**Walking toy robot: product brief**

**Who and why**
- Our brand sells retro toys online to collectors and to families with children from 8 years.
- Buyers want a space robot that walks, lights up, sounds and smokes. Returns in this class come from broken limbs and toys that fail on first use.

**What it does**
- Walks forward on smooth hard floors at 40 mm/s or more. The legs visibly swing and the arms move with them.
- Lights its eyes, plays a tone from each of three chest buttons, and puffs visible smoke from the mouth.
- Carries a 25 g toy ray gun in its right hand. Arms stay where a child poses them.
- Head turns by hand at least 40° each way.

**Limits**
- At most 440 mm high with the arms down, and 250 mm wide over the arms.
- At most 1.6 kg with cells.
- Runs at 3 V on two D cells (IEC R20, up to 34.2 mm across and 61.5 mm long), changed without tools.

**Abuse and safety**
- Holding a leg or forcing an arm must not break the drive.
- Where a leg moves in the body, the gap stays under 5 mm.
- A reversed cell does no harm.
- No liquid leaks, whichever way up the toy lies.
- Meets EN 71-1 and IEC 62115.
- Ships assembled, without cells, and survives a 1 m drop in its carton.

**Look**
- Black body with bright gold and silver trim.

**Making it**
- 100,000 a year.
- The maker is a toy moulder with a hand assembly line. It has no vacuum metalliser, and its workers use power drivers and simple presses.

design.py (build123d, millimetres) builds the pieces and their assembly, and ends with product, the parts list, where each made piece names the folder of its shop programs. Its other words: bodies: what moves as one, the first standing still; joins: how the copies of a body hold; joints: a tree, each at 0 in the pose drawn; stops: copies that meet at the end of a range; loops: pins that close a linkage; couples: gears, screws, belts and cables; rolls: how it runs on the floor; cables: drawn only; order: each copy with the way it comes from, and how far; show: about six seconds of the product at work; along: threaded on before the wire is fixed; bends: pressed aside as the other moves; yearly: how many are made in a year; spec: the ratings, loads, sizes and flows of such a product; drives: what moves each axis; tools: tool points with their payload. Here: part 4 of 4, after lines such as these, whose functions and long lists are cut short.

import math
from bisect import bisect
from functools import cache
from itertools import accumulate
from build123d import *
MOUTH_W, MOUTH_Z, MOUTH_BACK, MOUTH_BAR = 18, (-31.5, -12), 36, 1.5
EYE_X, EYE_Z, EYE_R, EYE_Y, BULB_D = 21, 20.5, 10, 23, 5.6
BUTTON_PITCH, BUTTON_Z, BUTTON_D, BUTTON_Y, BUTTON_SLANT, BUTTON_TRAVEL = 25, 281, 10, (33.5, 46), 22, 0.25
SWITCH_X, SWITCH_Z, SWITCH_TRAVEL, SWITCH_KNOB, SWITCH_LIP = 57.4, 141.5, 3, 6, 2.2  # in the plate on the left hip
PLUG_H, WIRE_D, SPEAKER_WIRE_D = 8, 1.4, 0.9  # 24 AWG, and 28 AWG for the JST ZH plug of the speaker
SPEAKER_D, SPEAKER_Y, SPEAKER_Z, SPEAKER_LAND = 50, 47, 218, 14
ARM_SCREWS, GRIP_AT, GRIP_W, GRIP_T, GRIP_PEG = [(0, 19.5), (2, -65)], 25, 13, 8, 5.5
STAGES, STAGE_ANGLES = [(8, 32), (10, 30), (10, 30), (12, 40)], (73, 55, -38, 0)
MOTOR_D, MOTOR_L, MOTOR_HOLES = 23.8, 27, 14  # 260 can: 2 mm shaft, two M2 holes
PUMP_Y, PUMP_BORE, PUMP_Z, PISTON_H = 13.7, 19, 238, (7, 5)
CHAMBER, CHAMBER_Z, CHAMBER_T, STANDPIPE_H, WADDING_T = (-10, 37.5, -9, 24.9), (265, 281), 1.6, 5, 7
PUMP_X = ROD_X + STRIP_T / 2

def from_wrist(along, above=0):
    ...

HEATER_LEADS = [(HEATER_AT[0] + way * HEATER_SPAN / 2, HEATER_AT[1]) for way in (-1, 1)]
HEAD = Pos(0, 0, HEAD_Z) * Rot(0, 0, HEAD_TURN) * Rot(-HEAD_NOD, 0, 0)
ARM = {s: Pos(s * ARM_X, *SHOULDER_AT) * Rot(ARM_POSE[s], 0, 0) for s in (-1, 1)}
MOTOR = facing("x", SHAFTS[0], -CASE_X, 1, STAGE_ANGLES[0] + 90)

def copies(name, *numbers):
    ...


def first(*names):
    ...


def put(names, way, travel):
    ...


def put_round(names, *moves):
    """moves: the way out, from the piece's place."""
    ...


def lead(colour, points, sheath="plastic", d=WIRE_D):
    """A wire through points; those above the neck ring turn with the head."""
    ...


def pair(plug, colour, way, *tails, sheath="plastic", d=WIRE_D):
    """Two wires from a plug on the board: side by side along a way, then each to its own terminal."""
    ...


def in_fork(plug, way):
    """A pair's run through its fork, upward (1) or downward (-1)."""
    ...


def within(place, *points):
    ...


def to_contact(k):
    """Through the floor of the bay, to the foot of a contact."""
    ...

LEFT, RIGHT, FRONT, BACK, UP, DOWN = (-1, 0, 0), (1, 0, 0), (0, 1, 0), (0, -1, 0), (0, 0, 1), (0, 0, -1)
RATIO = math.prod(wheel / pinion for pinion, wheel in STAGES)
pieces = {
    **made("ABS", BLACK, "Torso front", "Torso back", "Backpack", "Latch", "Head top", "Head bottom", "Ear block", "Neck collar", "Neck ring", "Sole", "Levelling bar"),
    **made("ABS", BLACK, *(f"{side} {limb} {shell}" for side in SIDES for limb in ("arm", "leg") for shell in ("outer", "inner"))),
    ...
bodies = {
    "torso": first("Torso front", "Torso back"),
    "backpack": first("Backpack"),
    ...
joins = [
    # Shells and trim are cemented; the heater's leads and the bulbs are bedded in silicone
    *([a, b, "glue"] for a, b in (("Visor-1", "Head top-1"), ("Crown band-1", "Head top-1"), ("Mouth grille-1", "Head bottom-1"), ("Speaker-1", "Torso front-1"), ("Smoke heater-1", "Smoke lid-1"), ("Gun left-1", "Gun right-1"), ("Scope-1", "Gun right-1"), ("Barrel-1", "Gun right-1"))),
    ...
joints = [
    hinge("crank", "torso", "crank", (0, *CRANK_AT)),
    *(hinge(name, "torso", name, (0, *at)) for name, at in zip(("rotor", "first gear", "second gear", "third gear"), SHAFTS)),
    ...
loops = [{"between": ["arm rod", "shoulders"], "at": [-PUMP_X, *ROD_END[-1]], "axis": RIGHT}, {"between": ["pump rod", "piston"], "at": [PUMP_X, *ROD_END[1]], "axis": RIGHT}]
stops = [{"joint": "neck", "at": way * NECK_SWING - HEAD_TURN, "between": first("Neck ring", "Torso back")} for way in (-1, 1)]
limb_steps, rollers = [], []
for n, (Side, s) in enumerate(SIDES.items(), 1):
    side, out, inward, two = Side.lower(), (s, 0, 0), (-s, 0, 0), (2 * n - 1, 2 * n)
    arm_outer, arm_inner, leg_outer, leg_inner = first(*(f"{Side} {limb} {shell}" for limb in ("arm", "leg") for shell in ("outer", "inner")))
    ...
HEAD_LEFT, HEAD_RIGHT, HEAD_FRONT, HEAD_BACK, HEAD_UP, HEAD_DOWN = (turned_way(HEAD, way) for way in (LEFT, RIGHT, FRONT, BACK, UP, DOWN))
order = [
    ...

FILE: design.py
    {"group": "crown", "steps": [{"put": ["Head top-1"]}, put("Visor-1", HEAD_DOWN, 45), put("@eyes", HEAD_DOWN, 40), put(copies("Reflector screw", 1, 2), HEAD_DOWN, 45), put("Crown band-1", HEAD_UP, 35)]},
    {"group": "head", "steps": [
        {"put": ["Head bottom-1"]}, put("Neck collar-1", DOWN, 25), put(copies("Collar screw", 1, 2), UP, 70),
        put("Smoke hose-1", UP, 80), put("Mouth grille-1", HEAD_FRONT, 40), put("@crown", HEAD_UP, 40), put(copies("Head screw", 1, 2, 3), HEAD_DOWN, 85),
        put("Neck spring-1", DOWN, 15), put("Neck ring-1", DOWN, 15), put(copies("Neck screw", 1, 2), DOWN, 20)]},
    {"group": "motor", "steps": [{"put": first("Motor", "Motor rotor")}, put("Pinion-1", RIGHT, 10)]},
    *({"group": name, "steps": [{"put": [bodies[name][0]]}, put(bodies[name][1], LEFT, 30)]} for name in ("first gear", "second gear", "third gear")),
    {"group": "clutch", "steps": [{"put": ["Crank shaft-1"]}, put("Clutch-1", RIGHT, 30), put("Clutch clip-2", BACK, 10), put("Output gear-1", LEFT, 30), put("Clutch spring-1", LEFT, 30), put("Clutch washer-1", LEFT, 15), put("Clutch clip-1", BACK, 10)]},
    {"group": "heater", "steps": [{"put": ["Smoke lid-1"]}, put("Smoke heater-1", DOWN, 10)]},
    {"group": "piston", "steps": [{"put": ["Piston-1"]}, put("Piston cup-1", UP, 10), put("Connecting rod-2", DOWN, 15), put("Wrist pin-1", RIGHT, 25)]},
    {"group": "smoke unit", "steps": [{"put": ["Smoke chamber-1"]}, put("Smoke valve-1", UP, 20), put("Smoke wadding-1", UP, 20), put("@heater", UP, 20)]},
    {"group": "shoulders", "steps": [
        {"put": ["Shoulder shaft-1"]}, put("Rocker clip-2", BACK, 10), put("Rocker-1", LEFT, 55), put("Rocker clip-1", BACK, 10), put("@left arm", LEFT, 20), put("@right arm", RIGHT, 20)]},
    # Each long shaft goes in with its right nut as a head, on which the works then lie while the left leg goes on
    *({"group": f"{name.lower()} shaft", "steps": [{"put": [f"{name} shaft-1"]}, put(f"Shaft nut-{n}", RIGHT, 15)]} for name, n in (("Hip", 2), ("Bar", 4))),
    {"group": "works", "steps": [
        {"put": ["Gearbox left-1"]}, put("@motor", LEFT, 20), put(copies("Motor screw", 1, 2), RIGHT, 20),
        put("@first gear", RIGHT, 25), put("@second gear", RIGHT, 25), put("@third gear", RIGHT, 25), put("@clutch", RIGHT, 40), put("Gearbox right-1", RIGHT, 30), put(copies("Gearbox screw", 1, 2, 3), LEFT, 30),
        put("Crank-1", LEFT, 20), put("Crank-2", RIGHT, 20), put("@right leg", RIGHT, 50), put("@hip shaft", RIGHT, 115), put("@bar shaft", RIGHT, 115),
        put("@left leg", LEFT, 50), put(copies("Shaft nut", 1, 3), LEFT, 15),
        put("@piston", RIGHT, 20), put("Crank nut-2", RIGHT, 10), put("@smoke unit", UP, 35), put(copies("Chamber screw", 1, 2), LEFT, 20), put("@head", UP, 25)]},
    {"group": "board", "steps": [{"put": ["Sound board-1"]}, *(put([f"Key switch-{n}", f"Key plunger-{n}"], FRONT, 10) for n in (1, 2, 3))]},
    {"group": "front", "steps": [
        {"put": ["Torso front-1"]}, put(copies("Button", 1, 2, 3), BACK, 55), put("Speaker-1", BACK, 55), put("@board", BACK, 40), put(copies("Board screw", 1, 2), BACK, 45),
        put(first("Main switch", "Switch slider"), BACK, 15)]},
    {"group": "bridge", "steps": [{"put": ["Cell bridge-1"]}, put("Cell spring-1", UP, 15)]},
    {"group": "minus contact", "steps": [{"put": ["Cell contact-2"]}, put("Cell spring-2", DOWN, 15)]},
    {"group": "back", "steps": [
        {"put": ["Torso back-1"]}, put("Cell contact-1", BACK, 45), put("@minus contact", BACK, 45), put("@bridge", BACK, 45), put(copies("Contact screw", 1, 2, 3), BACK, 55)]},
    # The works stand on their feet, with the head on the smoke lid's fins, and take the front shell. Laid on their chest, they are plugged in and take the shoulders
    {"put": ["@works"]}, put("@front", FRONT, 160), put(copies("Mounting screw", 1, 2), BACK, 80), put("@shoulders", BACK, 200),
    put_round(["Connecting rod-1"], (-6, 0, 0), (0, -80, 0)), put_round(first("Crank nut", "Rocker nut"), (-5, 0, 0), (0, -80, 0)),
    put("@back", BACK, 80), put(copies("Torso screw", 1, 2, 3), BACK, 80), put(copies("Gusset screw", 1, 2), BACK, 70),
    put("Cell-1", BACK, 45), put("Cell-2", BACK, 45), put("Backpack-1", BACK, 25), put("Hinge pin-1", LEFT, 25), put("Hinge pin-2", RIGHT, 25),
    *(put(c, BACK, 20) for c in first("Latch", "Latch spring", "Latch washer", "Latch screw")),
    # The ears bridge the head's seam, and are cemented on when lamps and smoke have been tried
    put("Ear disc-1", HEAD_LEFT, 15), put("Ear disc-2", HEAD_RIGHT, 15), put("Ear block-1", HEAD_LEFT, 20), put("Ear block-2", HEAD_RIGHT, 20),
]

BULB_LEADS = {(s, k): within(HEAD, (s * EYE_X, EYE_Y - 15, EYE_Z + k))[0] for s in (-1, 1) for k in (-1, 1)}
# One rail: 3 V from two D cells (0.3 ohm), by a 3 A XH plug to a 2 A resettable fuse, and only then to the main switch, which stops everything.
# From it hang, each on its own plug, the motor (0.5 A; 1.1 A when the clutch slips), the PTC heater (0.77 A at most) and two flasher bulbs (0.33 A).
# The three keys start the tone circuit, whose transistor drives the speaker (0.1 A). These currents are at 3 V; under load the rail is 2.5 V and gives 1.4 A.
# The motor has its own 0.65 A resettable fuse, which a stall (1.5 A) opens. No plug fits another's socket, except those of heater and eyes, which are wired alike.
# The cell lead lies folded beside the fence in the back shell, and is plugged in while that shell is held 100 off.
CELL_LOOP = [(-5, 11, 245), (-4, 10, 212), (-8, 6, 203), (-12, 2, 212), (-12, 1, 231), (-8, -3, 238), (-4, -6, 231), (-4, -6, 216), (-8, -9, 210), (-13, -12, 217), (-12, -11, 238)]
cables = [
    *pair("cells", "red", CELL_LOOP, [(-17, -10, 246), (-26, -10.5, 250), *to_contact(0)], [(-6, -10, 246), (3, -10.5, 250), *to_contact(1)]),
    *pair("switch", "orange", [(-7, 14, 236), (-13, 19, 228), (-25, 27, 227), (-40, 29, 226), *in_fork("switch", -1), (-49, 22, 195), (-48, 12, 170)], *([(-47, 6, SWITCH_Z + dz + 6), (8 - SWITCH_X, 0.7, SWITCH_Z + dz)] for dz in (0, 3))),
    *pair("motor", "blue", [(-16, 12, 245), (-16, 12, 232), (-18, 22, 222), (-29, 29, 221), *in_fork("motor", -1), (-43, 25, 198)], *(within(MOTOR, (x, -4, -MOTOR_L - 7), (x, 0, -MOTOR_L - 3)) for x in (8, -8))),
    *pair("heater", "white", [(-8, 13, 259), (-13, 15, 263), (-13.5, 17, 276), (-12, 19, 284)], *([(x - 4, y + 3, 285), (x - 0.5, y, 284)] for x, y in HEATER_LEADS), sheath="silicone"),
    *pair("speaker", "green", [(-14, 16, 237), (-10, 22, 233), (-5, 30, 234)], *([(x, SPEAKER_Y - 9, SPEAKER_Z + 18)] for x in (-3, 3)), d=SPEAKER_WIRE_D),
    *pair("eyes", "yellow", [(-16.5, 12, 263), (-15, 7, 274), (-12.5, 2, 283), (-7.5, 0, 286), (-6.8, 0, 291), (-6.8, 0, 298), (-6.8, 0, 311), *within(HEAD, (-10, 0, -10), (-14, 1, 12))], [BULB_LEADS[-1, 1]], [BULB_LEADS[-1, -1]]),
    *(lead(colour, [BULB_LEADS[-1, k], *within(HEAD, (-11, 4, EYE_Z + k), (11, 4, EYE_Z + k)), BULB_LEADS[1, k]]) for colour, k in (("yellow", 1), ("black", -1))),
]

product = {
    "name": "Magnatron MT-2 walking toy robot",
    "yearly": 100000,
    "pieces": pieces,
    "bodies": bodies,
    "joins": joins,
    "joints": joints,
    "stops": stops,
    "loops": loops,
    "couples": [
        {"follows": "third gear", "drive": "crank", "ratio": -STAGES[3][1] / STAGES[3][0], "between": first("Third gear", "Output gear")},
        {"follows": "second gear", "drive": "third gear", "ratio": -STAGES[2][1] / STAGES[2][0], "between": first("Second gear", "Third gear")},
        {"follows": "first gear", "drive": "second gear", "ratio": -STAGES[1][1] / STAGES[1][0], "between": first("First gear", "Second gear")},
        {"follows": "rotor", "drive": "first gear", "ratio": -STAGES[0][1] / STAGES[0][0], "between": first("Pinion", "First gear")},
    ],
    "drives": [{"joint": "crank", "by": first("Motor", "Motor rotor"), "rated": 0.07, "peak": 0.19, "speed": 6000 * 6 / RATIO}],  # the clutch sets the peak
    "tools": [{"on": "Right arm outer-1", "at": list((ARM[1] * Pos(0, *from_wrist(GRIP_AT))).position), "payload_kg": 0.025}],
    "bends": [[f"Pawl-{k}", f"Ratchet-{k}"] for k in (1, 2, 3, 4)] + [[f"Cell spring-{n}", f"Cell-{n}"] for n in (1, 2)],
    "rolls": {"along": FRONT, "wheels": rollers},
    "cables": cables,
    "spec": {
        "size": [None, None, 395],
        "grams": 1300,
        "volts": 3,
        "hot": {"Smoke heater-1": 190},
        "work": [{"drive": "crank", "by": "motor", "out": "left hip", "travel": 19, "newtons": 300, "rated": 70}],
        "flows": [{"of": "air", "bar": 0.001, "in": [PUMP_X, PUMP_Y, CHAMBER_Z[0] + 0.5], "out": list(within(HEAD, (0, MOUTH_BACK, sum(MOUTH_Z) / 2))[0]), "bore": 2.5}],
    },
    "order": order,
    "show": [{"move": {"switch": SWITCH_TRAVEL}, "seconds": 0.4}, {"light": True, "seconds": 0.3}, {"move": {"crank": 1080, "roll": 220}, "seconds": 3.6, "steady": True},
             {"move": {"neck": -40, "right arm": 35}, "seconds": 1}, {"move": {"neck": 25, "left arm": 70, "button 2": BUTTON_TRAVEL}, "seconds": 1}],
}
